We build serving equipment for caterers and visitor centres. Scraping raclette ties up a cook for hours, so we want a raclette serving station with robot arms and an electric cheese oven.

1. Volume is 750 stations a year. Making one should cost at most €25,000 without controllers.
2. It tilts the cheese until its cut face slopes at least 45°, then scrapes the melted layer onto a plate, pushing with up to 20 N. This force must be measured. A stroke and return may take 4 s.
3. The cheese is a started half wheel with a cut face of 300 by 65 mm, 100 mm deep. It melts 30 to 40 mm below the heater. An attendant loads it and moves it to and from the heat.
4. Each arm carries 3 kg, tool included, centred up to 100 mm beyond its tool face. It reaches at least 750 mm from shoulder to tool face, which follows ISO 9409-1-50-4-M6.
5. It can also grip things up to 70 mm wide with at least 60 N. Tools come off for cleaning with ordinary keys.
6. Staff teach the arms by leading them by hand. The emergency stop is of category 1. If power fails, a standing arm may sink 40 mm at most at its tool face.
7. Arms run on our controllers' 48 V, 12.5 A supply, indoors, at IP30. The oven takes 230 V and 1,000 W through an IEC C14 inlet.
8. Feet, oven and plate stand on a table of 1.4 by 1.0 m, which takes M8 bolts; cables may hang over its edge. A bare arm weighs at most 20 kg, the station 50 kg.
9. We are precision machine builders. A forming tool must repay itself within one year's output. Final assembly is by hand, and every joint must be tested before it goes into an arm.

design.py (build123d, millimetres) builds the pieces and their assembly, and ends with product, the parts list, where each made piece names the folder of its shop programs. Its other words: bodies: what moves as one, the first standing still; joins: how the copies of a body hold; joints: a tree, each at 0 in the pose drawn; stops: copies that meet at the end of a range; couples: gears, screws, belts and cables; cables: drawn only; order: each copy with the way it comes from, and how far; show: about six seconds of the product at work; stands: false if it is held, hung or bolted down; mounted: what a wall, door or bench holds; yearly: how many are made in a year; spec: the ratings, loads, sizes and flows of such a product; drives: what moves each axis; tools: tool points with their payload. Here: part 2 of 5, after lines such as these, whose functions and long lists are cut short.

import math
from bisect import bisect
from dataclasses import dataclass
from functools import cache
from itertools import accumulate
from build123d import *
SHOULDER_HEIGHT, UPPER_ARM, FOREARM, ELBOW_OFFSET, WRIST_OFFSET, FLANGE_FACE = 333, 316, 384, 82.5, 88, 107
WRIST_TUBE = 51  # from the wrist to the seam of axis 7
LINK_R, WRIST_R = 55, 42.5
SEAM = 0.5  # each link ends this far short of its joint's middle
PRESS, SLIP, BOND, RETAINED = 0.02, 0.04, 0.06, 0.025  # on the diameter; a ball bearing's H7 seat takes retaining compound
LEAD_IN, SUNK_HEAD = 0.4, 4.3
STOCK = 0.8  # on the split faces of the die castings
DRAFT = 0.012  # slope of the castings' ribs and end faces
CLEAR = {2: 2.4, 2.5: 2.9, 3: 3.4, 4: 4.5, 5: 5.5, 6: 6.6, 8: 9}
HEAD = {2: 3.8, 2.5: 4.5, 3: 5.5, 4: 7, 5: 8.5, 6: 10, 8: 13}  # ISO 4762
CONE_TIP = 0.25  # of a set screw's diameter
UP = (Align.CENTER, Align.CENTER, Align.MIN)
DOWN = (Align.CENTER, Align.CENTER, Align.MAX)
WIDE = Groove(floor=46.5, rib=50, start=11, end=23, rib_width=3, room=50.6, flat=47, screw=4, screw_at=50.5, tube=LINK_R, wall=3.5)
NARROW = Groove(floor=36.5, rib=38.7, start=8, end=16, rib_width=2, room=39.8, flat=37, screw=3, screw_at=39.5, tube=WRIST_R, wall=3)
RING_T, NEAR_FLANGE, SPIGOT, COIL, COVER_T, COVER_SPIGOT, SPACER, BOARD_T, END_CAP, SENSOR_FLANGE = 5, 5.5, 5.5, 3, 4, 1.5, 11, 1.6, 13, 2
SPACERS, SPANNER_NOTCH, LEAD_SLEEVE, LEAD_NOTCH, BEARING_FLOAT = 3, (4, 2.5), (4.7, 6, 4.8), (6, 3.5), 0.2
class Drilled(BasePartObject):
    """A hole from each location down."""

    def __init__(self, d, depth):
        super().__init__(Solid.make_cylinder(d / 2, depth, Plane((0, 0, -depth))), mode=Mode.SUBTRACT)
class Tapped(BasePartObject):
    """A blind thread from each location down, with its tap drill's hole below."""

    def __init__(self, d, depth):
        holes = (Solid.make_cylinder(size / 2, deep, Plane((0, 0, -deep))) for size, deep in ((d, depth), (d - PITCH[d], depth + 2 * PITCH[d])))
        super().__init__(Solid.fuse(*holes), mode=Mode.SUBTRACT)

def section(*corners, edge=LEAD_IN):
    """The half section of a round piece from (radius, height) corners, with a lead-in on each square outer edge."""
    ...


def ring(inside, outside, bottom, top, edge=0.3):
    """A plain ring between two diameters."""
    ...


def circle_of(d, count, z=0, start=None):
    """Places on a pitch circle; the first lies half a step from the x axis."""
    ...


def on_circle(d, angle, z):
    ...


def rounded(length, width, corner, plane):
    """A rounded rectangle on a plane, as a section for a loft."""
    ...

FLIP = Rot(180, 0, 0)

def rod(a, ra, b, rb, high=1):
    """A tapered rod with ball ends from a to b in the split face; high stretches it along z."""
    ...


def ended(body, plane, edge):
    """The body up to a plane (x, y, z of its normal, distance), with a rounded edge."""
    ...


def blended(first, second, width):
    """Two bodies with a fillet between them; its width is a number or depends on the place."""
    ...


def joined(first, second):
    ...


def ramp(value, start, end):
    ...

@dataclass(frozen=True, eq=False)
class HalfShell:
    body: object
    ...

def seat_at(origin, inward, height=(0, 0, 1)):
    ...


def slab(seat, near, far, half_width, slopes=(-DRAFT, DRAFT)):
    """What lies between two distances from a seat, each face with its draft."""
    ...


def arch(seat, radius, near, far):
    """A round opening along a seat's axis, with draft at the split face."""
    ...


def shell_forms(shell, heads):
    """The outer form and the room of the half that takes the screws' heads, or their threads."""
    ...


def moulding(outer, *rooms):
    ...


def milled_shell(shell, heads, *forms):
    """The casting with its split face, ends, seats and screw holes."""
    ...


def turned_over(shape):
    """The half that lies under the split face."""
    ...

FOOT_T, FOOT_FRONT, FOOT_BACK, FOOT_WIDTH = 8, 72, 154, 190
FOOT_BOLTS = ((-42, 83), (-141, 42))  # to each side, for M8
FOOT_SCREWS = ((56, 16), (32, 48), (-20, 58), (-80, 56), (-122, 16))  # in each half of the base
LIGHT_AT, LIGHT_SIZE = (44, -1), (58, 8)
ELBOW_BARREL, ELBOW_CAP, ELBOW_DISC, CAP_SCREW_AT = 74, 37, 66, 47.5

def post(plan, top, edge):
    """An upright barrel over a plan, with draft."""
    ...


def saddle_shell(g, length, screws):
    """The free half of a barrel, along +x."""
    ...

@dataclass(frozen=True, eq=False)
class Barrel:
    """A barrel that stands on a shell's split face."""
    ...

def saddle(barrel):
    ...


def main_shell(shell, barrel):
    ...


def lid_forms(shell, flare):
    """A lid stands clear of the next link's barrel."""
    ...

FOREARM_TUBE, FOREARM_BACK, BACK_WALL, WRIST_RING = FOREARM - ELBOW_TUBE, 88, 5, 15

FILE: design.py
BAND_SEAT, WRIST_BAND = WRIST_R + 1, (0.5, 0.2, 356)  # the band: thickness, how much it is drawn into the shells, degrees
COVER_SCREWS_AT = ((0, 25), (-100, 4.5))  # in each half
FOREARM_SHELL = HalfShell(
    blended(blended(ended(rod((-330, 0), LINK_R, (-100, 0), LINK_R), (1, -0.95, 0, -116), 30),
                    joined(rod((-205, 14), 37, (-132, 66), 32, 1.2), rod((-132, 66), 32, (-20, 84), 28, 1.2)), lambda x, y: 2 + 30 * ramp(x, -240, -180)),
            ended(lambda x, y, z: math.hypot(x, z) - BAND_SEAT - 5.5 * ramp(y, WRIST_RING, 95), (0, 1, 0, 112), 20), 34),
    ((-266, -55, -266, 55), (-236, -55, -236, 55), (-208, -48, -212, 58), (-178, -22, -190, 68), (-150, 12, -165, 88), (-120, 40, -130, 100), (-90, 48, -88, 106), (-66, 50, -42, 112), (-54, 46, 10, 112),
     (-48, 40, 47, 84), (-45, 30, 46, 48), (-43, 14, 43, 20), (-42, -4, 42, -4)),
    WIDE, ((seat_at((-FOREARM_TUBE, 0, 0), (1, 0, 0)), WIDE), (seat_at((0, 0, 0), (0, 1, 0)), NARROW)), ((-154, 6), (-80, 48), (43, 70)),
    ((seat_at((0, FOREARM_BACK, 0), (0, -1, 0)), BACK_WALL),))


@cache
def forearm_forms(heads):
    outer, room = shell_forms(FOREARM_SHELL, heads)
    back = FOREARM_SHELL.flats[0][0]
    with BuildPart() as inside:
        add(room)
        add(arch(back, 19, -3, 9) & slab(back, -2.5, 10, 30, (2 * DRAFT, 0)))  # the way to the joint board's plugs
    return outer, inside.part


def forearm_half(heads):
    with BuildPart() as part:
        add(milled_shell(FOREARM_SHELL, heads, *forearm_forms(heads)))
        with Locations(*(Plane((x, FOREARM_BACK, z), z_dir=(0, 1, 0)).location for x, z in COVER_SCREWS_AT)):
            Drilled(3, BACK_WALL + 1)
    return part.part


def make_forearm_front():
    return forearm_half(True)


def make_forearm_back():
    return turned_over(forearm_half(False))


def make_wrist_ring():
    """The bright band over the wrist's clamp screws. It is an open spring, which takes up the castings' tolerance and is prised off for service."""
    bore = BAND_SEAT - WRIST_BAND[1]
    with BuildPart() as part:
        revolve(section((bore, SEAM), (bore + WRIST_BAND[0], SEAM), (bore + WRIST_BAND[0], WRIST_RING), (bore, WRIST_RING), edge=0), Axis.Z, WRIST_BAND[2])
    return part.part


# ---------------------------------------------------------------- link 6: the grip along x, the wrist's barrel along +z
WRIST_BARREL, WRIST_CAP, KEYPAD_X = 43, 13, 76
KEYPAD_SCREWS, KEYS_LEAD = ((-15, 15), (15, 15)), (0, 12)


def grip_column(x, y, z):
    """Round at axis 7's seam, and a rounded square under the keypad."""
    power, half = 2 + 1.3 * ramp(x, -28, 30), WRIST_R - 2.5 * ramp(x, -30, -12) - 7 * max(x + 5, 0) / 81
    return (abs(y + WRIST_OFFSET) ** power + abs(z) ** power) ** (1 / power) - half


def wrist_body(high, top, edge):
    web = blended(ended(grip_column, (1, 0, 0, KEYPAD_X + 8), 10), rod((46, -74), 25, (10, -14), 30, high), lambda x, y: 2 + 16 * ramp(x, -30, 10))
    return blended(web, post(rod((0, 0), WRIST_R, (0, -48), 27), top, edge), lambda x, y: 1 + 16 * ramp(y, -4, -30) * ramp(x, -48, -30))


WRIST_ROWS = ((-56, -45, -56, -131), (-44, -45, -38, -131), (-39, -43, -8, -128), (-37, -41, 32, -125), (-36, -39, 74, -118), (-36, -37, 84, -88), (-37, -33, 76, -58), (-38, -26, 56, -36), (-41, -14, 44, -17),
              (-42, -4, 42, -5), (-42, 4, 42, 4))
WRIST_SEAT = ((seat_at((-WRIST_TUBE, -WRIST_OFFSET, 0), (1, 0, 0)), NARROW),)
WRIST_TOP = ((seat_at((KEYPAD_X, -WRIST_OFFSET, 0), (-1, 0, 0)), NARROW.wall),)
WRIST_SCREWS = ((58, -119), (60, -52))
WRIST = HalfShell(wrist_body(1.15, WRIST_BARREL + 22, 22), WRIST_ROWS, NARROW, WRIST_SEAT, WRIST_SCREWS, WRIST_TOP)
WRIST_LID = HalfShell(wrist_body(0.7, 16, 12), WRIST_ROWS, NARROW, WRIST_SEAT, WRIST_SCREWS, WRIST_TOP)
WRIST_JOINT = Barrel(saddle_shell(NARROW, WRIST_BARREL, ((32, 38.7), (32, -38.7))), (0, 1, 0), WRIST_BARREL, 24, (-14, 30, 12), ((-34, -24, 8, 10), (41, -13, 4, 24)))


def make_wrist_shell():
    with BuildPart() as part:
        add(main_shell(WRIST, WRIST_JOINT))
        for (y, z), d in (*((at, CLEAR[2]) for at in KEYPAD_SCREWS), (KEYS_LEAD, LEAD_SLEEVE[1])):
            with Locations(Plane((KEYPAD_X, y - WRIST_OFFSET, z), z_dir=(1, 0, 0)).location):
                Drilled(d, NARROW.wall + 1)
    return part.part


def make_wrist_lid():
    return turned_over(milled_shell(WRIST_LID, True, *lid_forms(WRIST_LID, 4)))


def make_wrist_saddle():
    return saddle(WRIST_JOINT)


# ---------------------------------------------------------------- link 7: two bright halves along +x, the tool flange, the grip and the socket's pod
FLANGE_D, FLANGE_T, FLANGE_BORE, FLANGE_PCD, FLANGE_SPIGOT = 63, 8, 31.5, 50, (36, 3)  # ISO 9409-1-50-4-M6
FLANGE_DOWEL, FLANGE_DOWEL_HOLE = 14, 6.01  # 6 H7
FLANGE_SCREW_ANGLE, FLANGE_PIN_ANGLE, FLANGE_PIN = 67.5, 22.5, (4, 12)  # the flange's own screws and dowel
HUB_LENGTH, HUB_WALL = FLANGE_FACE - FLANGE_T - WRIST_TUBE, 5
GRIP_ANGLE, GRIP_AT, GRIP_REACH, GRIP_ROOT, GRIP_TIP, GRIP_SCREWS = 60, 30, 100, (36, 36), (32, 24), (-5.5, 5.5)
POD_ANGLE, POD_AT, POD_REACH, POD_ROOT, POD_TIP, POD_SCREWS = -60, 28, 55, (52, 24), (50, 21), (-5, 4)
FLANGE_TURN = GRIP_ANGLE - 90  # the flange's y axis points along the grip
LEAD_HOLE = (38, 6, LEAD_SLEEVE[1])  # under the grip and the pod: along, aside, diameter
HOOD_SEAT = WRIST_R - NARROW.wall - 0.2  # of the heads of the screws that hold them
PLASTIC_WALL, BOSS_HOLE, MODE_LEADS = 2.2, 24, ((0, 3), (0, -3))
HUB = HalfShell(lambda x, y, z: math.hypot(y, z) - WRIST_R + 7 * ramp(x, 38, 60), tuple((x, -42, x, 42) for x in (-5, 18, 36, 45, 53)), NARROW,
                ((seat_at((0, 0, 0), (1, 0, 0)), NARROW),), ((36, 39.5), (36, -39.5)), ((seat_at((HUB_LENGTH, 0, 0), (-1, 0, 0)), HUB_WALL),))


def on_hub(angle, along):
    """A place on the hub's axis: z points outward at that angle from the front half's crown, x toward the tool."""
    return Rot(angle, 0, 0) * Pos(along, 0, 0)


def hub_leads(height):
    return [on_hub(angle, LEAD_HOLE[0]) * Pos(0, side * LEAD_HOLE[1], height) for angle, side in ((GRIP_ANGLE, 1), (GRIP_ANGLE, -1), (POD_ANGLE, -1))]


@cache
def hub_forms(heads):
    outer, room = shell_forms(HUB, heads)
    end = HUB.flats[0][0]
    with BuildPart() as inside:
        add(room)
        add(arch(end, FLANGE_SPIGOT[0] / 2 - STOCK, -3, 9) & slab(end, -2.5, 10, 30, (2 * DRAFT, 0)))
    return outer, inside.part


def hub_half(front):
    with BuildPart() as part:
        add(milled_shell(HUB, not front, *hub_forms(not front)))
        for angle in (FLANGE_TURN + FLANGE_SCREW_ANGLE, FLANGE_TURN + FLANGE_SCREW_ANGLE - 90):
            with Locations(on_hub(angle if front else -angle, HUB_LENGTH) * Pos(0, 0, FLANGE_PCD / 2) * Rot(0, 90, 0)):
                Drilled(4, HUB_WALL + 1)
        with Locations(Pos(HUB_LENGTH, 0, 0) * Rot(0, 90, 0)):  # centres the tool flange
            Drilled(FLANGE_SPIGOT[0], HUB_WALL + 1)
        if front:
            with Locations(on_hub(FLANGE_TURN + FLANGE_PIN_ANGLE, HUB_LENGTH) * Pos(0, 0, FLANGE_PCD / 2) * Rot(0, 90, 0)):
                Drilled(FLANGE_PIN[0] + SLIP / 2, HUB_WALL + 1)
            for angle, along, screws in ((GRIP_ANGLE, GRIP_AT, GRIP_SCREWS), (POD_ANGLE, POD_AT, POD_SCREWS)):
                with Locations(*(on_hub(angle, along + x) * Pos(0, 0, WRIST_R + 1) for x in screws)):
                    Drilled(CLEAR[3], 6)
            with Locations(*hub_leads(WRIST_R + 1)):
                Drilled(LEAD_HOLE[2], 7)
    return part.part


def make_hub_front():
    return hub_half(True)


def make_hub_back():
    return turned_over(hub_half(False))


def make_tool_flange():
    """Its face is z = 0."""
    spigot, end = (FLANGE_SPIGOT[0] - SLIP) / 2, -FLANGE_T - FLANGE_SPIGOT[1]
    with BuildPart() as part:
        revolve(section((FLANGE_BORE / 2, 0), (FLANGE_D / 2, 0), (FLANGE_D / 2, -FLANGE_T), (spigot, -FLANGE_T), (spigot, end), (FLANGE_BORE / 2, end)), Axis.Z)
        with Locations(*circle_of(FLANGE_PCD, 4)):
            Drilled(6, FLANGE_T)
        with Locations((FLANGE_PCD / 2, 0, 0)):
            Drilled(FLANGE_DOWEL_HOLE, FLANGE_T)
        with Locations(on_circle(FLANGE_PCD, FLANGE_PIN_ANGLE, 0)):
            Drilled(FLANGE_PIN[0] - PRESS, FLANGE_T)
        with Locations(*circle_of(FLANGE_PCD, 4, 0, FLANGE_SCREW_ANGLE)):
            Drilled(CLEAR[4], FLANGE_T)
            Drilled(7.5, SUNK_HEAD)
    return part.part


@cache
def hood_forms(root, tip, reach, corner, screws):
    """A hollow moulding that stands on the hub, with two bosses for screws from inside."""
    low = math.sqrt(WRIST_R ** 2 - (root[1] / 2) ** 2) - 1
    with BuildPart() as outer:
        loft([rounded(*root, corner, Plane.XY.offset(low)), rounded(*tip, corner, Plane.XY.offset(reach))], ruled=True)
        fillet(outer.edges().group_by(Axis.Z)[-1], corner - 2)
        if (well := reach - low - BOSS_HOLE - PLASTIC_WALL) > 0:  # long bosses are cored from the top as well
            with Locations(*((x, 0, reach) for x in screws)):
                Cone(1.6, 2, well, align=DOWN, mode=Mode.SUBTRACT)
    with BuildPart() as room:
        loft([rounded(*(v - 2 * PLASTIC_WALL for v in size), corner - PLASTIC_WALL, Plane.XY.offset(z)) for size, z in ((root, low - 0.5), (tip, reach - PLASTIC_WALL))], ruled=True)
        fillet(room.edges().group_by(Axis.Z)[-1], corner - 2 - PLASTIC_WALL)
        for z, grow in ((low, 0), (reach, 0.02 * (reach - low))):  # a web across the bosses
            with BuildSketch(Plane((screws[-1], 0, z))):
                Rectangle(root[0], 1.4 + grow, align=(Align.MAX, Align.CENTER))
        loft(ruled=True, mode=Mode.SUBTRACT)
        with Locations(*((x, 0, low) for x in screws)):
            Cone(2.8, 2.8 + 0.01 * (reach - low), reach - low, align=UP, mode=Mode.SUBTRACT)
            Cone(1.2, 1, min(reach - low - PLASTIC_WALL, BOSS_HOLE), align=UP)
        with Locations((0, 0, 0)):
            Cylinder(WRIST_R, root[0] + 6, rotation=(0, 90, 0))
        split(bisect_by=Plane.XY.offset(low - 0.5))
    return outer.part, room.part


GRIP_HOOD, POD_HOOD = (GRIP_ROOT, GRIP_TIP, GRIP_REACH, 9, GRIP_SCREWS), (POD_ROOT, POD_TIP, POD_REACH, 6, POD_SCREWS)
BUTTON_AT, BUTTON = 72, (30, 15, 2.5)


def hood_side(hood, angle, height):
    """A place on one of a hood's four drafted sides; x points up the side."""
    (root, tip, reach, *_), k = hood, angle // 90 % 2
    low = math.sqrt(WRIST_R ** 2 - (root[1] / 2) ** 2) - 1
    slope = (root[k] - tip[k]) / 2 / (reach - low)
    return Rot(0, 0, angle) * Plane((root[k] / 2 - slope * (height - low), 0, height), x_dir=(-slope, 0, 1), z_dir=(1, 0, slope)).location


BUTTONS = [hood_side(GRIP_HOOD, angle, BUTTON_AT) for angle in (90, 270)]
POD_SOCKET = hood_side(POD_HOOD, 0, 48)


def make_grip():
    with BuildPart() as part:
        add(moulding(*hood_forms(*GRIP_HOOD)))
        with Locations(*BUTTONS):
            Drilled(5, PLASTIC_WALL + 0.5)
        with Locations(*((*at, GRIP_REACH) for at in MODE_LEADS)):
            Drilled(2, PLASTIC_WALL + 0.5)
    return part.part


def make_pod():
    with BuildPart() as part:
        add(moulding(*hood_forms(*POD_HOOD)))
        with Locations(POD_SOCKET):
            Drilled(6, 7)
    return part.part


def make_tool_socket():
    with BuildPart() as part:
        Cylinder(3 - BOND / 2, 6, align=DOWN)
        Cylinder(4.5, 2, align=UP)
        with Locations((0, 0, 2)):
            Drilled(4, 6)
    return part.part


def make_tool_plug():
    with BuildPart() as part:
        with Locations((0, 0, 2)):
            Cylinder(2 + PRESS / 2, 5, align=DOWN)
            Cylinder(4, 11, align=UP)
    return part.part


def make_mode_button():
    """On the grip's end."""
    with BuildPart() as part:
        with BuildSketch():
            RectangleRounded(17, 9.5, 3)
        extrude(amount=1.2)
    return part.part


def make_grip_button():
    with BuildPart() as part:
        with BuildSketch():
            RectangleRounded(*BUTTON[:2], 6)
        extrude(amount=BUTTON[2])
        fillet(part.edges().group_by(Axis.Z)[-1], 1.5)
        Cylinder(2.4, 2, align=DOWN)
    return part.part


# ---------------------------------------------------------------- the grey caps and their white plates
VENTS, CAP_SEAT = 10, 3


def cap_bosses(outer, room, places, height, seat):
    """Adds bosses for M3 screws whose heads lie at the height of seat."""
    with BuildPart() as skin_side:
        add(outer)
        with Locations(*(Pos(*at, seat) for at in places)):
            Cone(3, 3 + DRAFT * height, height, align=UP, mode=Mode.SUBTRACT)
    with BuildPart() as inside:
        add(room)
        with Locations(*places):
            Cone(4.7, 4.7 + DRAFT * height, height, align=UP, mode=Mode.SUBTRACT)
        with Locations(*(Pos(*at, -0.5) for at in places)):
            Cone(1.8, 1.7, seat + 1, align=UP)
    return skin_side.part, inside.part


@cache
def elbow_cap_forms():
    rim, top, seat, forms = LINK_R - DRAFT * ELBOW_BARREL, ELBOW_CAP - 3.5, ELBOW_DISC / 2, []
    for wall, recess in ((0, ((seat + 0.3, top), (seat + 0.2, top - 1.5))), (PLASTIC_WALL, ((seat, top - 1.5 - PLASTIC_WALL),))):
        knee, crown, middle = (rim - wall - 1.6, 10.5 - wall / 2), (seat + 3 - wall / 2, top - wall), (0, top - 1.5 - wall)
        with BuildPart() as form:
            with BuildSketch(Plane.XZ):
                with BuildLine():
                    Polyline(crown, *recess, middle, (0, -wall / 4), (rim - wall, -wall / 4), (rim - wall - 0.2, 9 - wall / 2), knee)
                    RadiusArc(knee, crown, -42)
                make_face()
            revolve(axis=Axis.Z)
            if wall:
                with BuildSketch(Plane.XY.offset(-wall / 4)):
                    with PolarLocations(rim, VENTS, 180 / VENTS):
                        Rectangle(8, 19)
                extrude(amount=2.5, taper=5)  # 1.95 high over the barrel's end, which keeps out a rod of 2.5
        forms.append(form.part)
    return cap_bosses(*forms, ((CAP_SCREW_AT, 0), (-CAP_SCREW_AT, 0)), 30, CAP_SEAT)


def make_elbow_cap():
    return moulding(*elbow_cap_forms())


@cache
def elbow_disc_forms():
    forms = []
    for radius, edge, crown, low in ((ELBOW_DISC / 2, 2, 5, 0), (ELBOW_DISC / 2 - 3, 0.4, 3, -0.5)):
        with BuildPart() as form:
            with BuildSketch(Plane.XZ):
                with BuildLine():
                    Polyline((0, crown), (0, low), (radius, low), (radius - 0.1, edge))
                    TangentArc((0, crown), (radius - 0.1, edge), tangent=(1, 0))
                make_face()
            revolve(axis=Axis.Z)
        forms.append(form.part)
    return forms


def make_elbow_disc():
    return moulding(*elbow_disc_forms())


@dataclass(frozen=True)
class Cover:
    """A long cap, open side down, with a white plate in its top."""
    edge: tuple  # half of its outline, from +x round to -x
    height: float  # over the joint's axis
    slope: float  # of its top along x
    levels: tuple  # inset and share of the height
    screws: tuple

    def outline(self, inset, share=0, drop=0):
        curve = Edge.make_spline([Vector(*p) for p in (*self.edge, *((x, -y) for x, y in self.edge[-2:0:-1]))], periodic=True)
        points = [curve @ (k / 44) + (curve % (k / 44)).rotate(Axis.Z, 90) * inset for k in range(44)]
        return Face(Wire(Edge.make_spline([Vector(p.X, p.Y, share * (self.height + self.slope * p.X) - drop) for p in points], periodic=True, parameters=list(range(45)))))

    @property
    def plate(self):
        """Where its plate lies."""
        return Plane((0, 0, self.height - 1), x_dir=(1, 0, self.slope), z_dir=(-self.slope, 0, 1)).location


FOREARM_COVER = Cover(((49.5, 0), (43, 25), (25, 43), (0, 49.5), (-25, 44), (-46, 34), (-72, 28), (-105, 26), (-136, 25), (-152, 17), (-157, 0)), 39, 0.12,
                      ((0, 0), (1, 0.45), (5, 0.78), (13, 1)), tuple((x, way * z) for x, z in COVER_SCREWS_AT for way in (1, -1)))
WRIST_COVER = Cover(((42, 0), (36.4, 21), (21, 36.4), (0, 42), (-14, 39.6), (-35, 32.5), (-57, 25), (-69.5, 15), (-74.5, 0)), WRIST_CAP, 0,
                    ((0, 0), (1, 0.35), (5, 0.75), (11, 1)), ((WRIST_JOINT.cap_screw_at, 0), (-WRIST_JOINT.cap_screw_at, 0)))
PLATE_T, PLATE_RIM = 1.5, 2.5


@cache
def cover_forms(cover):
    with BuildPart() as outer:
        loft([cover.outline(inset, share) for inset, share in cover.levels])
        loft([cover.outline(cover.levels[-1][0] + PLATE_RIM - 0.2 - grow, 1, drop) for grow, drop in ((0, 1), (0.2, -1))], ruled=True, mode=Mode.SUBTRACT)
    with BuildPart() as room:
        loft([cover.outline(inset + PLASTIC_WALL * (1 - share / 2), share, 0.5 + 2.5 * share ** 2) for inset, share in cover.levels])
    return cap_bosses(outer.part, room.part, cover.screws, cover.height + 8, CAP_SEAT)


def cover_plate(cover):
    with BuildPart() as part:
        extrude(cover.plate.inverse() * cover.outline(cover.levels[-1][0] + PLATE_RIM, 1, 1), PLATE_T, dir=(0, 0, 1))
    return part.part


def make_forearm_cover():
    return moulding(*cover_forms(FOREARM_COVER))


def make_forearm_plate():
    return cover_plate(FOREARM_COVER)


def make_wrist_cover():
    return moulding(*cover_forms(WRIST_COVER))


def make_wrist_plate():
    return cover_plate(WRIST_COVER)


KEYPAD, KEYPAD_TOP, KEYPAD_HEIGHT, KEYS = 58, 46, 7, 38


@cache
def keypad_forms():
    with BuildPart() as outer:
        loft([rounded(size, size, 0.36 * size, Plane.XY.offset(z)) for size, z in ((KEYPAD, 0), (KEYPAD - 1, 2.5), (KEYPAD_TOP, KEYPAD_HEIGHT))], ruled=True)
    with BuildPart() as room:
        loft([rounded(size, size, 0.36 * size, Plane.XY.offset(z)) for size, z in ((KEYPAD - 4.4, -0.5), (KEYPAD - 5, 1.5), (KEYPAD_TOP - 2, KEYPAD_HEIGHT - 2))], ruled=True)
        with Locations(*KEYPAD_SCREWS):
            Cone(2.4, 2.5, KEYPAD_HEIGHT, align=UP, mode=Mode.SUBTRACT)
        with Locations(*(Pos(*at, -0.5) for at in KEYPAD_SCREWS)):
            Cone(0.9, 0.8, KEYPAD_HEIGHT - 1, align=UP)
        with Locations(KEYS_LEAD):
            Cone(3, 2.8, KEYPAD_HEIGHT + 0.5, align=UP)
    return outer.part, room.part


def make_keypad():
    return moulding(*keypad_forms())


def make_keys():
    """A centre key and four round it, on a self-adhesive foil."""
    with BuildPart() as part:
        extrude(rounded(KEYS, KEYS, 13, Plane.XY), 0.8)
        Cylinder(5, 2, align=UP)
        with BuildSketch():
            with PolarLocations(12, 4):
                SlotOverall(14, 7, rotation=90)
        extrude(amount=1.8)
    return part.part


# ---------------------------------------------------------------- the foot and what the base holds
BASE_BOARD, BASE_BOARD_AT, BASE_BOARD_HOLES, STANDOFF = (70, 64), -58, (62, 56), 6
BASE_SOCKETS = {"harness": (27, 0), "supply": (4, -22), "network": (-18, -22), "enabling": (-27, 0), "stop": (-18, 22), "lights": (4, 22), "signals": (-14, -12)}


def make_foot():
    """x points to the arm's front."""
    with BuildPart() as part:
        with BuildSketch() as plan:
            with BuildLine():
                half = ((0, FOOT_FRONT), (-14, FOOT_FRONT), (-28, FOOT_WIDTH / 2), (-96, FOOT_WIDTH / 2), (-FOOT_BACK, 48))
                Polyline(*half, *((x, -y) for x, y in half[::-1]))
                ThreePointArc((0, -FOOT_FRONT), (FOOT_FRONT, 0), (0, FOOT_FRONT))
            make_face()
            fillet([v for v in plan.vertices() if v.X < 0], 12)
            with Locations(*((x, way * y) for x, y in FOOT_BOLTS for way in (1, -1))):
                Circle(CLEAR[8] / 2, mode=Mode.SUBTRACT)
        extrude(amount=FOOT_T)
        with Locations(*(Pos(x, way * y) * FLIP for x, y in FOOT_SCREWS for way in (1, -1))):
            Drilled(CLEAR[4], FOOT_T)
            Drilled(8, SUNK_HEAD)
        with Locations((BASE_BOARD_AT, 0, FOOT_T)), GridLocations(*BASE_BOARD_HOLES, 2, 2):
            Drilled(3, FOOT_T)
    return part.part


def make_base_board():
    with BuildPart() as part:
        with BuildSketch():
            RectangleRounded(*BASE_BOARD, 3)
            with GridLocations(*BASE_BOARD_HOLES, 2, 2):
                Circle(1.6, mode=Mode.SUBTRACT)
        extrude(amount=BOARD_T)
    return part.part


def make_board_spacer():
    return ring(3.2, 6, 0, STANDOFF, edge=0)


def make_light():
    with BuildPart() as part:
        with BuildSketch():
            SlotOverall(LIGHT_SIZE[0] + 4, LIGHT_SIZE[1] + 3)
        extrude(amount=1.5)
        with BuildSketch():
            SlotOverall(*LIGHT_SIZE)
        extrude(amount=-6)
    return part.part


def make_socket(thread, plugged):
    """A round panel socket on z = 0; one in use has its cable's plug on it."""
    with BuildPart() as part:
        Cylinder(thread / 2, 7, align=DOWN)
        with BuildSketch():
            RegularPolygon(thread / 2 + 1.5, 6, major_radius=False)
        extrude(amount=3)
        Cylinder(thread / 2 - 2, 11, align=UP)
        if plugged:
            with Locations((0, 0, 7)):
                Cylinder(thread / 2 - 0.5, 13, align=UP)
                Cone(thread / 2 - 1, thread / 2 - 3.5, 38, align=UP)
    return part.part


# ---------------------------------------------------------------- the hand: z from the flange's face, the fingers move along y
HAND_LENGTH, HAND_WIDTH, HAND_SEAM, HAND_DEPTH, HAND_BACK, HAND_NOSE = 204, 60, 32, 66, (190, 56), (196, 44)
COUPLING_T, DISC_SEAT, POST_Y, POST_THREAD, DECK_Z, DECK = 11, 4.5, 27, 8, 40, (48, 195, 4)
NECK_D, NECK_TOP, NECK_PIN, NECK_PIN_AT, NECK_GROOVE, NECK_SCREW, NECK_SCREW_Z, MOTOR_ROOM = 24, 17, (4, 12), (-26, 0), 2, (5, 20), 5, 42
POST = DECK_Z - NECK_TOP - PLASTIC_WALL
RAIL, RAIL_START, RAIL_HOLES, RAIL_SINK = (9, 70, 6), 13.5, (4.5, 24.5, 44.5, 64.5), 3.5  # size 9 miniature guide
CARRIAGE, CARRIAGE_HOLES, CARRIAGE_THREAD = (20, 30, 10), (15, 10), 4
CARRIAGE_Y, FINGER_BACK = RAIL_START + CARRIAGE[1] / 2, RAIL_START + CARRIAGE[1]
HAND_MOTOR, HAND_MOTOR_BOLTS, GRIP_FORCE, LIMITER_D = (40, 26), (28, 4), 70, 7
OPENING, MOST_OPENING, FINGER_TIP, FINGER_WIDTH, FINGER_FOOT, PAD = 26, 80, 112, 21.5, 5, (17, 17, 2)
MODULE, PINION_TEETH, PINION_Z, PINION_WIDTH, BACKLASH, SHAFT_D, SHAFT_FLAT = 1, 24, 48, 6, 0.08, 6, 2.5
RACK, RACK_FROM, RACK_TEETH, RACK_SCREWS = (6, 94, 12), -51, 20, (CARRIAGE_Y, CARRIAGE_Y + 11)
PITCH_R = MODULE * PINION_TEETH / 2
FINGER_Z = DECK_Z + DECK[2] + CARRIAGE[2]
CASE_SCREW_Y, HAND_BOARD, HAND_BOARD_Y, HAND_BOARD_HOLES, HAND_LEAD = 89, (38, 50), 59, (26, 42), (6, -66)
HAND_SOCKETS = {"lead": (6, 7), "motor": (0, -20)}


def tool_disc(d, t, bore=0):
    """A disc for the ISO 9409-1 flange, with its centring spigot, four sunk screws and the dowel's hole."""
    with BuildPart() as part:
        revolve(section((bore / 2, -4), (FLANGE_BORE / 2 - SLIP / 2, -4), (FLANGE_BORE / 2 - SLIP / 2, 0), (d / 2, 0), (d / 2, t), (bore / 2, t), edge=0.6), Axis.Z)
        with Locations(*circle_of(FLANGE_PCD, 4, t)):
            Drilled(CLEAR[6], t)
            Drilled(10.5, t - DISC_SEAT)
        with Locations((FLANGE_PCD / 2, 0, t)):
            Drilled(6 - PRESS, t)
    return part.part


def neck_screws(r):
    return [at * Rot(0, 90, 0) for at in circle_of(2 * r, 2, NECK_SCREW_Z)]


def make_coupling():
    """Stays on the flange. Two set screws in its rim hold the hand's neck, so the hand comes off as a whole."""
    with BuildPart() as part:
        add(tool_disc(FLANGE_D, COUPLING_T, NECK_D))
        with Locations(*neck_screws(FLANGE_D / 2)):
            Drilled(NECK_SCREW[0], (FLANGE_D - NECK_D) / 2 + 1)
        with Locations((*NECK_PIN_AT, COUPLING_T)):
            Drilled(NECK_PIN[0] + SLIP / 2, COUPLING_T)
    return part.part


def make_hand_neck():
    """The screws' cones bear on the lower flank of its groove, and draw it onto the coupling."""
    spigot, flank, recess = (NECK_D - SLIP) / 2, NECK_SCREW_Z - CONE_TIP * NECK_SCREW[0] / 2, DECK_Z - HAND_MOTOR[1] - 0.5
    groove = ((spigot, flank - NECK_GROOVE + 0.5), (spigot - NECK_GROOVE, flank + 0.5), (spigot - NECK_GROOVE, flank + 2.5), (spigot, flank + 2.5 + NECK_GROOVE))
    with BuildPart() as part:
        revolve(section((5, -3), (spigot, -3), *groove, (spigot, COUPLING_T), (FLANGE_D / 2, COUPLING_T), (FLANGE_D / 2, NECK_TOP),
                        (MOTOR_ROOM / 2 - 0.5, NECK_TOP), (MOTOR_ROOM / 2 - 0.5, recess), (5, recess), edge=0.6), Axis.Z)
        with Locations(*circle_of(2 * POST_Y, 2, NECK_TOP)):
            Drilled(5, NECK_TOP - COUPLING_T)
        with Locations((*NECK_PIN_AT, NECK_TOP)):
            Drilled(NECK_PIN[0] - PRESS, NECK_TOP - COUPLING_T)
    return part.part


def case_forms(rim, floor, depth):
    """A cup of the hand's case, open side down."""
    forms = []
    for wall in (0, PLASTIC_WALL):
        with BuildPart() as form:
            loft([rounded(size[1] - 2 * wall, size[0] - 2 * wall, 14 - wall, Plane.XY.offset(z)) for size, z in ((rim, -wall / 4), (floor, depth - wall))], ruled=True)
            fillet(form.edges().group_by(Axis.Z)[-1], 6 - wall)
        forms.append(form.part)
    return forms


@cache
def hand_back_forms():
    depth = HAND_SEAM - NECK_TOP
    outer, room = case_forms((HAND_LENGTH, HAND_WIDTH), HAND_BACK, depth)
    with BuildPart() as inside:
        add(room)
        with Locations((0, POST_Y, depth - 3), (0, -POST_Y, depth - 3)):
            Cone(LIMITER_D / 2 + 0.2, LIMITER_D / 2 + 0.1, 3.5, align=UP)
        with Locations((0, 0, depth - 3)):
            Cone(MOTOR_ROOM / 2, MOTOR_ROOM / 2 - 0.1, 3.5, align=UP)
        with Locations((HAND_LEAD[0], -HAND_LEAD[1], depth - 3)):
            Cone(2.4, 2.3, 3.5, align=UP)
    return outer, inside.part


def make_hand_back():
    return moulding(*hand_back_forms())


@cache
def hand_nose_forms():
    depth, deck = HAND_DEPTH - HAND_SEAM, DECK_Z + DECK[2] - HAND_SEAM
    outer, room = case_forms((HAND_LENGTH, HAND_WIDTH), HAND_NOSE, depth)
    screws = ((0, CASE_SCREW_Y), (0, -CASE_SCREW_Y))
    with BuildPart() as skin_side:
        add(outer)
        with Locations(*(Pos(*at, deck + 3) for at in screws)):
            Cone(3, 3.3, depth, align=UP, mode=Mode.SUBTRACT)
    with BuildPart() as inside:
        add(room)
        with Locations(*(Pos(*at, deck) for at in screws)):
            Cone(4.6, 4.9, depth, align=UP, mode=Mode.SUBTRACT)
        with Locations(*(Pos(*at, deck - 0.5) for at in screws)):
            Cone(1.8, 1.7, 4, align=UP)
        with BuildSketch(Plane.XY.offset(depth - 3)):  # the fingers' slot
            RectangleRounded(FINGER_WIDTH + 3, MOST_OPENING + 36, 2)
        extrude(amount=3.5, taper=2)
    return skin_side.part, inside.part


def make_hand_nose():
    return moulding(*hand_nose_forms())


def make_deck():
    with BuildPart() as part:
        with BuildSketch():
            RectangleRounded(*DECK[:2], 11)  # fills the case, and shuts off what lies under it
            Circle(5, mode=Mode.SUBTRACT)
        extrude(amount=DECK[2])
        with Locations(*(Pos(0, way * POST_Y, DECK[2]) for way in (1, -1))):
            CounterSinkHole(CLEAR[5] / 2, 11.2 / 2, DECK[2], 90)
        with Locations(*circle_of(*HAND_MOTOR_BOLTS, DECK[2])):
            Drilled(CLEAR[2.5], DECK[2])
        with Locations(*(Pos(0, way * (RAIL_START + y), DECK[2]) for y in RAIL_HOLES for way in (1, -1))):
            Drilled(3, DECK[2])
        with Locations(*(Pos(0, way * CASE_SCREW_Y, DECK[2]) for way in (1, -1))):
            Drilled(3, DECK[2])
        with Locations((0, -HAND_BOARD_Y, DECK[2])), GridLocations(*HAND_BOARD_HOLES, 2, 2):
            Drilled(3, DECK[2])
    return part.part


def make_limiter():
    """Carries a post's load through the plastic."""
    return ring(5.3, LIMITER_D, 0, PLASTIC_WALL, edge=0)


def make_hand_post():
    with BuildPart() as part:
        with BuildSketch():
            RegularPolygon(5, 6, major_radius=False)
        extrude(amount=POST)
        Cylinder(2.5, POST_THREAD, align=DOWN)
        with Locations((0, 0, POST)):
            Drilled(5, 10)
    return part.part


def make_hand_motor():
    """Its face is z = 0."""
    with BuildPart() as part:
        Cylinder(HAND_MOTOR[0] / 2, HAND_MOTOR[1], align=DOWN)
        Cylinder(4.95, 3, align=UP)
        with Locations((0, 0, 3)):
            Drilled(6.1, 11)
        with Locations(*circle_of(*HAND_MOTOR_BOLTS)):
            Drilled(2.5, 6)
    return part.part


def make_hand_motor_shaft():
    with BuildPart() as part:
        with Locations((0, 0, -7.9)):
            Cylinder((SHAFT_D - BOND) / 2, 7.9 + PINION_Z + PINION_WIDTH - DECK_Z, align=UP)
        with Locations((SHAFT_FLAT - BOND / 2, 0, PINION_Z - DECK_Z)):
            Box(2, SHAFT_D, PINION_WIDTH, align=(Align.MIN, Align.CENTER, Align.MIN), mode=Mode.SUBTRACT)
    return part.part


def make_pinion():
    base, root, tip = PITCH_R * math.cos(math.radians(20)), PITCH_R - 1.25 * MODULE, PITCH_R + MODULE

    def flank(r, way):
        pressure = math.acos(min(base / r, 1))
        angle = (math.pi * MODULE / 2 - BACKLASH) / 2 / PITCH_R + math.tan(math.radians(20)) - math.radians(20) - math.tan(pressure) + pressure
        return r * math.cos(angle), way * r * math.sin(angle)
    with BuildSketch() as tooth:
        with BuildLine():
            for way in (1, -1):
                Spline(*(flank(base + (tip - base) * k / 4, way) for k in range(5)))
            Line(flank(tip, 1), flank(tip, -1))
            Polyline(flank(base, 1), flank(root - 0.3, 1), flank(root - 0.3, -1), flank(base, -1))
        make_face()
    with BuildPart() as part:
        with BuildSketch():
            Circle(root)
            with PolarLocations(0, PINION_TEETH):
                add(tooth.sketch)
            with BuildSketch(mode=Mode.SUBTRACT):
                Circle(SHAFT_D / 2)
                split(bisect_by=Plane.YZ.offset(SHAFT_FLAT), keep=Keep.BOTTOM)
        extrude(amount=PINION_WIDTH)
    return part.part


def make_rack():
    """Its teeth point to -x from the pitch line x = 0; y = 0 is its finger's face."""
    pitch, lean = math.pi * MODULE, math.tan(math.radians(20))
    with BuildPart() as part:
        with BuildSketch():
            with Locations((-MODULE, RACK_FROM)):
                Rectangle(*RACK[:2], align=(Align.MIN, Align.MIN))
            with Locations(*((0, y) for y in rack_gaps())):
                Polygon(*((x, way * (pitch / 4 - x * lean)) for way, depths in ((1, (-1.1, 1.25)), (-1, (1.25, -1.1))) for x in (MODULE * v for v in depths)), align=None, mode=Mode.SUBTRACT)
        extrude(amount=RACK[2])
        with Locations(*(Pos(RACK[0] - MODULE, y, FINGER_Z + FINGER_FOOT / 2 - PINION_Z) * Rot(0, 90, 0) for y in RACK_SCREWS)):
            Drilled(CLEAR[2.5], RACK[0])
    return part.part


def rack_gaps():
    return [math.pi * MODULE * k for k in range(4 - RACK_TEETH, 4)]


def make_finger():
    """y = 0 is the face of its pad."""
    top = FINGER_Z + FINGER_FOOT
    with BuildPart() as part:
        with BuildSketch(Plane.YZ.offset(PITCH_R - MODULE - FINGER_WIDTH)) as side:
            Polygon((PAD[2], FINGER_Z + 2), (12, FINGER_Z + 2), (15, FINGER_Z), (FINGER_BACK, FINGER_Z), (FINGER_BACK, top), (16, top), (16, 84), (9, FINGER_TIP), (PAD[2], FINGER_TIP), align=None)
            fillet([v for v in side.vertices() if (round(v.X), round(v.Y)) in ((16, top), (12, FINGER_Z + 2))], 3.5)
        extrude(amount=FINGER_WIDTH)
        with Locations((0, CARRIAGE_Y, top)), GridLocations(*CARRIAGE_HOLES, 2, 2):
            Drilled(CLEAR[3], FINGER_FOOT)
        with Locations(*(Pos(PITCH_R - MODULE, y, FINGER_Z + FINGER_FOOT / 2) * Rot(0, 90, 0) for y in RACK_SCREWS)):
            Tapped(2.5, 7.5)
    return part.part


def make_finger_pad():
    with BuildPart() as part:
        Box(PAD[0], PAD[2], PAD[1], align=(Align.CENTER, Align.MIN, Align.MAX))
    return part.part


def make_rail():
    with BuildPart() as part:
        Box(*RAIL, align=(Align.CENTER, Align.MIN, Align.MIN))
        for way in (1, -1):  # the ball tracks
            with Locations((way * RAIL[0] / 2, 0, 4)):
                Box(1.2, RAIL[1], 1.2, align=(Align.CENTER, Align.MIN, Align.CENTER), mode=Mode.SUBTRACT)
        with Locations(*((0, y, RAIL[2]) for y in RAIL_HOLES)):
            Drilled(CLEAR[3], RAIL[2])
            Drilled(6, RAIL_SINK)
    return part.part


def make_carriage():
    with BuildPart() as part:
        with Locations((0, 0, 2)):
            Box(CARRIAGE[0], CARRIAGE[1], CARRIAGE[2] - 2, align=UP)
        Box(RAIL[0] + 0.1, CARRIAGE[1], RAIL[2] + 0.1, align=UP, mode=Mode.SUBTRACT)
        with Locations(*((way * (RAIL[0] / 2 + 0.05), 0, 4) for way in (1, -1))):
            Box(1.1, CARRIAGE[1], 1.1)
        with Locations((0, 0, CARRIAGE[2])), GridLocations(*CARRIAGE_HOLES, 2, 2):
            Drilled(3, CARRIAGE_THREAD)
    return part.part


def make_hand_board():
    with BuildPart() as part:
        with BuildSketch():
            RectangleRounded(*HAND_BOARD, 3)
            with GridLocations(*HAND_BOARD_HOLES, 2, 2):
                Circle(1.6, mode=Mode.SUBTRACT)
        extrude(amount=BOARD_T)
    return part.part


# ---------------------------------------------------------------- the scraper: z from the flange's face, the blade's edge toward -x, turned on the adapter
ADAPTER, BEAM, BEAM_WINDOW, BEAM_SCREW = (78, 13), (32, 22, 104), (22, 66), 9
BLADE, BLADE_EDGE, BLADE_BEVEL = (72, 80, 1.5), 32, 20
SCRAPER_TURN, SENSOR_BOX, BOX_TURN, RIM_HOLES = 90, (54, 62, 40), -70, (4, 6, 6)  # the holes' diameter, depth and count
AMPLIFIER, AMPLIFIER_Z = (7, 20, 16), 11


def make_adapter():
    d, deep, count = RIM_HOLES
    hole = revolve(section((0, 1), (d / 2, 1), (d / 2, -deep), (0, -deep - 0.3 * d), edge=0), Axis.Z)
    with BuildPart() as part:
        add(tool_disc(*ADAPTER))
        with Locations(*(at * FLIP for at in circle_of(2 * BEAM_SCREW, 2, -4, SCRAPER_TURN))):
            Drilled(CLEAR[5], ADAPTER[1] + 4)
            Drilled(9, 6)
        with Locations(*(at * Rot(0, 90, 0) for at in circle_of(ADAPTER[0], count, ADAPTER[1] / 2))):
            add(hole, mode=Mode.SUBTRACT)
    return part.part


def make_beam():
    """A bending beam that carries the gauges for the scraping force."""
    with BuildPart() as part:
        with BuildSketch(Plane.XZ):
            Rectangle(BEAM[0], BEAM[2], align=(Align.CENTER, Align.MIN))
            with Locations((0, BEAM[2] / 2)):
                RectangleRounded(*BEAM_WINDOW, 6, mode=Mode.SUBTRACT)
        extrude(amount=BEAM[1] / 2, both=True)
        for end in (FLIP, Pos(0, 0, BEAM[2])):
            with Locations(*(end * Pos(way * BEAM_SCREW, 0, 0) for way in (1, -1))):
                Tapped(5, 11)
    return part.part


def make_blade():
    with BuildPart() as part:
        with BuildSketch() as plate:
            with Locations((-BLADE_EDGE, 0)):
                Rectangle(*BLADE[:2], align=(Align.MIN, Align.CENTER))
            fillet(plate.vertices().group_by(Axis.X)[-1], 12)
            with Locations((BEAM_SCREW, 0), (-BEAM_SCREW, 0)):
                Circle(CLEAR[5] / 2, mode=Mode.SUBTRACT)
        extrude(amount=BLADE[2])
        with BuildSketch(Plane.XZ):
            Polygon((-BLADE_EDGE, 0.2), (-BLADE_EDGE + 2 / math.tan(math.radians(BLADE_BEVEL)), 2.2), (-BLADE_EDGE, 2.2), align=None)
        extrude(amount=BLADE[1], both=True, mode=Mode.SUBTRACT)
    return part.part


def make_beam_gauge():
    """Its grids lie at the two ends of a leg, which bend most."""
    with BuildPart() as part:
        Box(0.6, 12, BEAM_WINDOW[1] - 10, align=(Align.MIN, Align.CENTER, Align.CENTER))
    return part.part

def make_amplifier():
    with BuildPart() as part:
        Box(*AMPLIFIER, align=(Align.MIN, Align.CENTER, Align.CENTER))
        fillet(part.edges().filter_by(Axis.X), 2)
    return part.part


def make_sensor_box():
    with BuildPart() as part:
        loft([rounded(SENSOR_BOX[0] - less, SENSOR_BOX[1] - less, 8, Plane.XY.offset(z)) for less, z in ((6, 0), (0, 8), (0, SENSOR_BOX[2] - 12), (12, SENSOR_BOX[2]))], ruled=True)
        with Locations(Pos(0, SENSOR_BOX[1] / 2, 18) * Rot(-90, 0, 0)):
            Cone(6, 3.5, 28, align=UP)  # a stub aerial
    return part.part


# ---------------------------------------------------------------- the oven: x along the hood, from the middle of its base
OVEN_AT, OVEN_BASE, OVEN_SHEET = (65, -216), (505, 280), 1.5
SKID_LENGTH, SKID_T, SKID_SINK, SKID_BOLTS, PIVOT_SKID, PIVOT_SKID_X, COLUMN_SKID = 220, 20, 11, 190, 50, -224, 40  # the oven's feet, bolted to the table
OVEN_TOP = SKID_T + OVEN_SHEET
TRAY, TRAY_X, TRAY_RIM, TRAY_SHEET = (380, 210), -13, 6, 0.8
COLUMN, COLUMN_X, COLUMN_WALL, STUB_HEIGHT, KNOB_Z, INLET_Z, SWITCH_Z, STUB_SCREW = 40, 208, 1.5, 60, 63, 119, 169, 10
HOOD, HOOD_TOP, HOOD_SHEET = (462, 90, 58), 337, 1
STUB, COLUMN_HEIGHT, COLUMN_HOLE = COLUMN - 2 * COLUMN_WALL - 1, HOOD_TOP - HOOD_SHEET - OVEN_TOP, 20
STUB_X = COLUMN_X + (COLUMN - STUB) / 2 - COLUMN_WALL  # the knob draws the column against it
HOOD_X = COLUMN_X + COLUMN / 2 + 2 * HOOD_SHEET - HOOD[0] / 2 + 0.5
VENT, VENT_SLANT, VENT_PAIRS, VENT_PITCH, VENT_GAP, HOOD_EYE = (2, 20), 12, 6, 74, 25, (18, 22)  # the eye in the hood's free end: diameter, depth below the top
BASE_FOOT, BASE_SKIRT, COLUMN_COLLAR = 35, 10, (45, 2, 12)
REFLECTOR, REFLECTOR_X, REFLECTOR_Z, HANGERS, HANGER, HANGER_PLAY = (374, 80, 30), -35, 327, (-120, 120), (54, 10, 26), 0.8
WALL_X, WALL_Z, WALL_FLANGE, COVER_SCREW, CUT_OUT, CUT_OUT_AT = 154, 283, 14, (8, 30), (14, 10), (-18, 293)  # the terminal box
EARTH_SHEET, EARTH_LUG = 0.8, 12
BRACKET, BRACKET_SHEET, BRACKET_Z, BRACKET_HOLE = (50, 32, (HOOD[1] - COLUMN) / 2 - HOOD_SHEET), 1.5, 308, (-8, -13)
INLET_HOLE = (31.5, 27.5, 3)  # IEC 60320 C14 with a fuse drawer
ELEMENT_BEND, ELEMENT_GAP, ELEMENT_D, ELEMENT_DROP, ELEMENT_PLATE, ELEMENT_STUDS, COLD_END, TERMINAL = -148, 36, 8, 18, (1.5, 56, 16), (-7, 7), 5, 9
ELEMENT_END = WALL_X - REFLECTOR_X
PIVOT_X, PIVOT_D, PIVOT_COLLAR, SWING_Z, SWING_T, SWING_LENGTH, SWING_HUB = -234, 14, 26, 36, 15, 232, (24, 64)
SWUNG, SWIVELLED, SWING_TRAVEL, SWING_WIDTH = -65, 6, 86, 12
STOP_PIN, STOP_PIN_R, STOP_PIN_Z = (10, 40), 30, 3
STOP_PINS = [Pos(PIVOT_X, 0) * Rot(0, 0, angle + way * math.degrees(math.asin((SWING_WIDTH + STOP_PIN[0]) / 2 / STOP_PIN_R))) * Pos(STOP_PIN_R, 0)
             for angle, way in ((SWUNG, -1), (SWUNG + SWING_TRAVEL, 1))]
STUB_SCREWS = ((STUB_X, STUB_SCREW), (STUB_X, -STUB_SCREW))
SPINDLE_D, SPINDLE_TOP, SPINDLE_PLAY, SPINDLE_SEAT, COLLAR, RISE, KNOB_SCREWS, DOG_POINT = 12, 224, 0.06, 11, (24, 12), 70, (12, 14, 20), (4, 2.5)
CARRIER, CARRIER_TOP, CARRIER_FROM, CARRIER_SHEET, CARRIER_BUSH = (220, 84, 22), 139, -113, 2, (18, 34)
CARRIER_POST = (12, 50)
TILT_AT, TILTED, MOST_TILT, STOP_R, STOP_SLOT, AXLE_D, AXLE_PLAY = (77, 128), 47, 52, 21, 8, 10, 0.1  # the tilt's axis from the spindle and over the table
HOLDER_FROM, HOLDER_TO, HOLDER_FLOOR, HOLDER_TOP, HOLDER_WIDTH, HOLDER_SHEET = -176, 45, -10, 42, 86, 3
STOP_TOP, TOOTH, TOOTH_PITCH = 22, 3.5, 12  # the toothed end that the cheese leans on
CHEESE_R, CHEESE_X, CHEESE_FACE, CHEESE_DEPTH, CHEESE_T = 160, -60, 88, 104, 65
JAW, JAW_Z, HANDLE, HANDLE_SCREWS, GRIP_BLOCK, GRIP_BLOCK_X = (150, 28, 10), 27, (148, 24, 5), (-164, -146), (34, OPENING + 0.6, 20), -266
JAW_SHEET, JAW_GUIDES, JAW_GUIDE = 1.5, (-30, 30), (7.1, 20)
PLATE, PLATE_AT = (205, 200, 17), (206, -520)


def pan(length, width, height, t, ends=True):
    """A sheet under z = 0 with its long edges, and its ends, bent down at a radius of its thickness."""
    with BuildPart() as part:
        for plane, across, along in ((Plane.YZ, width, length - (4 * t + 1) * ends), (Plane.XZ, length, width - 4 * t - 1))[:1 + ends]:
            with BuildSketch(plane) as profile:
                Rectangle(across, height, align=(Align.CENTER, Align.MAX))
                fillet(profile.vertices().group_by(Axis.Y)[-1], 2 * t)
                with BuildSketch(mode=Mode.SUBTRACT) as inside:
                    with Locations((0, -t)):
                        Rectangle(across - 2 * t, height, align=(Align.CENTER, Align.MAX))
                    fillet(inside.vertices().group_by(Axis.Y)[-1], t)
            extrude(amount=along / 2, both=True)
    return part.part


def make_oven_base():
    """Its top is z = 0. Its skirts are cut away between the corners."""
    with BuildPart() as part:
        add(pan(*OVEN_BASE, OVEN_TOP - 5, OVEN_SHEET))
        for plane, length in zip((Plane.XZ, Plane.YZ), OVEN_BASE):
            with BuildSketch(plane):
                with Locations((0, -BASE_SKIRT)):
                    RectangleRounded(length - 2 * BASE_FOOT, 40, 12, align=(Align.CENTER, Align.MAX))
            extrude(amount=OVEN_BASE[0], both=True, mode=Mode.SUBTRACT)
        for d, places in ((CLEAR[8], [(PIVOT_X, 0)]), (CLEAR[6], STUB_SCREWS), (STOP_PIN[0] + 0.5, STOP_PINS)):
            with Locations(*places):
                Drilled(d, OVEN_SHEET)
    return part.part


def skid(width, x, size, screws):
    """Its top is z = 0 and x is the oven's. It has two M8 threads for bolts through the table, and sinks the screws of what stands on it."""
    with BuildPart() as part:
        with Locations((x, 0)):
            Box(width, SKID_LENGTH, SKID_T, align=DOWN)
        with Locations((x, SKID_BOLTS / 2), (x, -SKID_BOLTS / 2)):
            Drilled(8, SKID_T)
        with Locations(*(Pos(*at, -SKID_T) * FLIP for at in screws)):
            Drilled(CLEAR[size], SKID_T)
            Drilled(HEAD[size] + 1, SKID_SINK)
    return part.part


def make_pivot_skid():
    with BuildPart() as part:
        add(skid(PIVOT_SKID, PIVOT_SKID_X, 8, [(PIVOT_X, 0)]))
        with Locations(*STOP_PINS):
            Drilled(STOP_PIN[0] - 1.5 * PRESS, SKID_T)
    return part.part


def make_column_skid():
    return skid(COLUMN_SKID, STUB_X, 6, STUB_SCREWS)


def make_drip_tray():
    """Drawn upside down."""
    return pan(*TRAY, TRAY_RIM, TRAY_SHEET)


def make_stub():
    with BuildPart() as part:
        with BuildSketch():
            RectangleRounded(STUB, STUB, 2)
        extrude(amount=STUB_HEIGHT)
        with Locations(Pos(0, STUB_SCREW) * FLIP, Pos(0, -STUB_SCREW) * FLIP):
            Tapped(6, 14)
        with Locations(Pos(STUB / 2, 0, KNOB_Z - OVEN_TOP) * Rot(0, 90, 0)):
            Tapped(6, 14)
    return part.part


def make_column():
    with BuildPart() as part:
        with BuildSketch():
            RectangleRounded(COLUMN, COLUMN, 2 * COLUMN_WALL)
            RectangleRounded(COLUMN - 2 * COLUMN_WALL, COLUMN - 2 * COLUMN_WALL, COLUMN_WALL, mode=Mode.SUBTRACT)
        extrude(amount=COLUMN_HEIGHT)
        for way, z, d in ((1, KNOB_Z, CLEAR[6]), (1, SWITCH_Z, COLUMN_HOLE), (-1, REFLECTOR_Z - ELEMENT_DROP, COLUMN_HOLE)):
            with Locations(Pos(way * COLUMN / 2, 0, z - OVEN_TOP) * Rot(0, way * 90, 0)):
                Drilled(d, COLUMN_WALL)
        with BuildSketch(Plane((COLUMN / 2, 0, INLET_Z - OVEN_TOP), x_dir=(0, 0, 1), z_dir=(1, 0, 0))):
            RectangleRounded(*INLET_HOLE)
        extrude(amount=-COLUMN_WALL, mode=Mode.SUBTRACT)
    return part.part


def make_column_collar():
    side, wall, height = COLUMN_COLLAR
    with BuildPart() as part:
        with BuildSketch():
            RectangleRounded(side, side, 2 * wall)
            RectangleRounded(side - 2 * wall, side - 2 * wall, wall, mode=Mode.SUBTRACT)
        extrude(amount=height)
    return part.part


def make_hood_bracket():
    """Carries a side of the hood on the column; x points up. One takes the earth screw."""
    with BuildPart() as part:
        add(pan(*BRACKET, BRACKET_SHEET, ends=False))
        with Locations(Pos(BRACKET_HOLE[0], -BRACKET[1] / 2, BRACKET_HOLE[1]) * Rot(90, 0, 0)):
            Drilled(CLEAR[4], BRACKET[1])
    return part.part


def make_grommet():
    """z = 0 is the column's outer face."""
    groove, lip = COLUMN_HOLE / 2, COLUMN_HOLE / 2 + 2
    with BuildPart() as part:
        revolve(section((7, 1.5), (lip, 1.5), (lip, 0), (groove, 0), (groove, -COLUMN_WALL), (lip, -COLUMN_WALL), (lip, -COLUMN_WALL - 1.5), (7, -COLUMN_WALL - 1.5), edge=0), Axis.Z)
    return part.part


def make_hood():
    with BuildPart() as part:
        add(pan(*HOOD, HOOD_SHEET))
        with BuildSketch(Plane.XZ):
            with Locations((0, -HOOD[2] / 2)), GridLocations(VENT_PITCH, 0, VENT_PAIRS, 1), GridLocations(VENT_GAP, 0, 2, 1):
                SlotOverall(VENT[1], VENT[0], rotation=90 - VENT_SLANT)
        extrude(amount=HOOD[1], both=True, mode=Mode.SUBTRACT)
        with Locations(Pos(-HOOD[0] / 2, 0, -HOOD_EYE[1]) * Rot(0, -90, 0)):
            Drilled(HOOD_EYE[0], HOOD_SHEET)
        with Locations(*((REFLECTOR_X - HOOD_X + x, 0) for x in HANGERS)):
            Drilled(CLEAR[4], HOOD_SHEET)
    return part.part


def make_reflector():
    """Closed at its free end, where its hole is a slot for its growth."""
    length, width, height = REFLECTOR
    with BuildPart() as part:
        with Locations((10, 0)):
            add(pan(length + 20, width, height, HOOD_SHEET))
        split(bisect_by=Plane.YZ.offset(length / 2), keep=Keep.BOTTOM)
        with BuildSketch():
            with Locations((HANGERS[0], 0)):
                SlotCenterToCenter(2, CLEAR[4])
            with Locations((HANGERS[1], 0)):
                Circle(CLEAR[4] / 2)
        extrude(amount=-HOOD_SHEET, mode=Mode.SUBTRACT)
    return part.part


def make_hanger():
    """An angle under the reflector. The element lies loose in its slot, and slides 4 mm as it heats."""
    width, foot, height = HANGER
    with BuildPart() as part:
        add(pan(width, 2 * foot, height, HOOD_SHEET, ends=False).rotate(Axis.Z, 90))
        split(bisect_by=Plane.YZ.offset(5), keep=Keep.BOTTOM)
        Drilled(CLEAR[4], HOOD_SHEET)
        with BuildSketch(Plane.YZ):
            with Locations((0, HOOD_SHEET - ELEMENT_DROP + HANGER_PLAY / 2)):
                SlotCenterToCenter(ELEMENT_GAP + HANGER_PLAY, ELEMENT_D + HANGER_PLAY)
        extrude(amount=-foot, mode=Mode.SUBTRACT)
    return part.part


def on_wall(y, z):
    """A place on the terminal wall's hot face, from a place in the oven; z points out of the face."""
    return Pos(z - (WALL_Z + HOOD_TOP - HOOD_SHEET) / 2, y)


COVER_HOLES = [(WALL_X + COVER_SCREW[0], way * COVER_SCREW[1]) for way in (1, -1)]


def make_terminal_wall():
    """Shuts the hood's end off as a terminal box; x points up."""
    element = REFLECTOR_Z - ELEMENT_DROP
    with BuildPart() as part:
        add(pan(HOOD_TOP - HOOD_SHEET - WALL_Z, HOOD[1] - 2 * HOOD_SHEET, WALL_FLANGE, HOOD_SHEET))
        with Locations(*(on_wall(way * ELEMENT_GAP / 2, element) for way in (1, -1))):
            Drilled(ELEMENT_D + 1, HOOD_SHEET)
        with Locations(*(on_wall(y, element) for y in ELEMENT_STUDS), on_wall(*CUT_OUT_AT)):
            Drilled(CLEAR[4], HOOD_SHEET)
        with Locations(*(on_wall(y, WALL_Z) * Pos(0, 0, WALL_X - x) * Rot(0, -90, 0) for x, y in COVER_HOLES)):
            Drilled(2.2, HOOD_SHEET)
    return part.part


def make_terminal_cover():
    """The terminal box's floor, from the wall to the column and its brackets; x is the oven's."""
    with BuildPart() as part:
        with BuildSketch():
            with Locations((WALL_X, 0)):
                RectangleRounded(COLUMN_X - BRACKET[1] / 2 + 4 - WALL_X, HOOD[1] - 2 * HOOD_SHEET - 1, 2, align=(Align.MIN, Align.CENTER))
            with Locations((COLUMN_X, 0)):
                RectangleRounded(COLUMN + 1, COLUMN + 1, 3, mode=Mode.SUBTRACT)
            with Locations(*COVER_HOLES):
                Circle(1.6, mode=Mode.SUBTRACT)
        extrude(amount=HOOD_SHEET)
    return part.part


def make_cut_out():
    """Stands on the terminal wall, with its stud through it."""
    with BuildPart() as part:
        Cylinder(CUT_OUT[0] / 2, CUT_OUT[1], align=UP)
        Cylinder(2, 6, align=DOWN)
    return part.part


def make_hood_spacer():
    return ring(4.3, 8, 0, HOOD_TOP - HOOD_SHEET - REFLECTOR_Z, edge=0)


def make_lock_washer():
    return ring(4.3, 8, 0, EARTH_SHEET, edge=0)


def make_earth_lug():
    with BuildPart() as part:
        with BuildSketch():
            Circle(4)
            Rectangle(EARTH_LUG, 3.5, align=(Align.MIN, Align.CENTER))
            Circle(4.3 / 2, mode=Mode.SUBTRACT)
        extrude(amount=EARTH_SHEET)
        with Locations((EARTH_LUG, 0, 0)):
            Box(5, 3.5, 3, align=(Align.MAX, Align.CENTER, Align.MIN))
    return part.part


def make_element():
    """A hairpin sheathed heater, held fast only by the plate at its cold ends; z = 0 is the reflector's top."""
    side, z, end = ELEMENT_GAP / 2, -ELEMENT_DROP, ELEMENT_END + COLD_END
    with BuildPart() as part:
        with BuildLine() as path:
            Line((end, side, z), (ELEMENT_BEND, side, z))
            ThreePointArc((ELEMENT_BEND, side, z), (ELEMENT_BEND - side, 0, z), (ELEMENT_BEND, -side, z))
            Line((ELEMENT_BEND, -side, z), (end, -side, z))
        with BuildSketch(Plane((end, side, z), z_dir=(1, 0, 0))):
            Circle(ELEMENT_D / 2)
        sweep(path=path.line)
        with Locations((ELEMENT_END, 0, z)):
            Box(*ELEMENT_PLATE, align=(Align.MAX, Align.CENTER, Align.CENTER))
        with Locations(*(Pos(ELEMENT_END, y, z) * Rot(0, 90, 0) for y in ELEMENT_STUDS)):
            Cylinder(2, 8, align=UP)
        with Locations((end, side, z), (end, -side, z)):  # its spade terminals
            Box(TERMINAL, 0.8, 6.3, align=(Align.MIN, Align.CENTER, Align.CENTER))
    return part.part


def snap_in_body(length, width, corner, depth):
    """Of a panel part for a hole of these sizes, with its rim and two spring catches behind the column's wall."""
    r = width / 2 - 0.1
    with BuildPart() as part:
        for more, amount in ((-0.1, -depth), (1.5, 2)):
            with BuildSketch():
                RectangleRounded(length + 2 * more, width + 2 * more, corner + more) if corner else Circle(width / 2 + more)
            extrude(amount=amount)
        with BuildSketch(Plane.YZ) as catch:
            Polygon((r - 1, -COLUMN_WALL - 0.05), (r + 0.5, -COLUMN_WALL - 0.05), (r - 0.2, -COLUMN_WALL - 4), (r - 1, -COLUMN_WALL - 4), align=None)
            mirror(catch.sketch, about=Plane.YZ)
        extrude(amount=1.5, both=True)
        with Locations((0, r - 1.6, 0), (0, 1.6 - r, 0)):
            Box(5, 1.2, depth - 3, align=DOWN, mode=Mode.SUBTRACT)
    return part.part


def make_mains_inlet():
    """With the cord's plug in it."""
    with BuildPart() as part:
        add(snap_in_body(*INLET_HOLE, 16))
        loft([rounded(*size, 4, Plane.XY.offset(z)) for size, z in (((18, 25), 2), ((17, 23), 26), ((10, 10), 45))], ruled=True)
    return part.part


def make_mains_switch():
    with BuildPart() as part:
        add(snap_in_body(COLUMN_HOLE, COLUMN_HOLE, 0, 14))
        Cylinder(8, 4, align=UP)
    return part.part


PIVOT_HEIGHT, HUB_SEAT = SWING_Z + SWING_HUB[1] - 8 - OVEN_TOP, 20


def make_pivot():
    """Stands on the base."""
    with BuildPart() as part:
        revolve(section((0, 0), (PIVOT_COLLAR / 2, 0), (PIVOT_COLLAR / 2, SWING_Z - OVEN_TOP), ((PIVOT_D - SPINDLE_PLAY) / 2, SWING_Z - OVEN_TOP), ((PIVOT_D - SPINDLE_PLAY) / 2, PIVOT_HEIGHT), (0, PIVOT_HEIGHT)), Axis.Z)
        with Locations(FLIP):
            Tapped(8, 11.5)
    return part.part


def make_swing_hub():
    with BuildPart() as part:
        revolve(section((PIVOT_D / 2, 0), (HUB_SEAT / 2 + PRESS, 0), (HUB_SEAT / 2 + PRESS, SWING_T), (SWING_HUB[0] / 2, SWING_T), (SWING_HUB[0] / 2, SWING_HUB[1]), (PIVOT_D / 2, SWING_HUB[1])), Axis.Z)
    return part.part


def make_swing_arm():
    with BuildPart() as part:
        with BuildSketch() as plan:
            Circle(16)
            with Locations((SWING_LENGTH, 0)):
                Circle(12)
            Rectangle(SWING_LENGTH, SWING_WIDTH, align=(Align.MIN, Align.CENTER))
            fillet([v for v in plan.vertices() if abs(v.Y) > 1], 12)
        extrude(amount=SWING_T)
        with Locations((0, 0, SWING_T)):
            Drilled(HUB_SEAT, SWING_T)
        with Locations((SWING_LENGTH, 0, SWING_T)):
            Drilled(SPINDLE_SEAT, SWING_T)
    return part.part


COLLAR_Z = CARRIER_TOP - CARRIER_BUSH[1] - COLLAR[1]
LOWEST = SWING_Z + SWING_T - COLLAR_Z + COLLAR[1]  # a second collar lies under the first
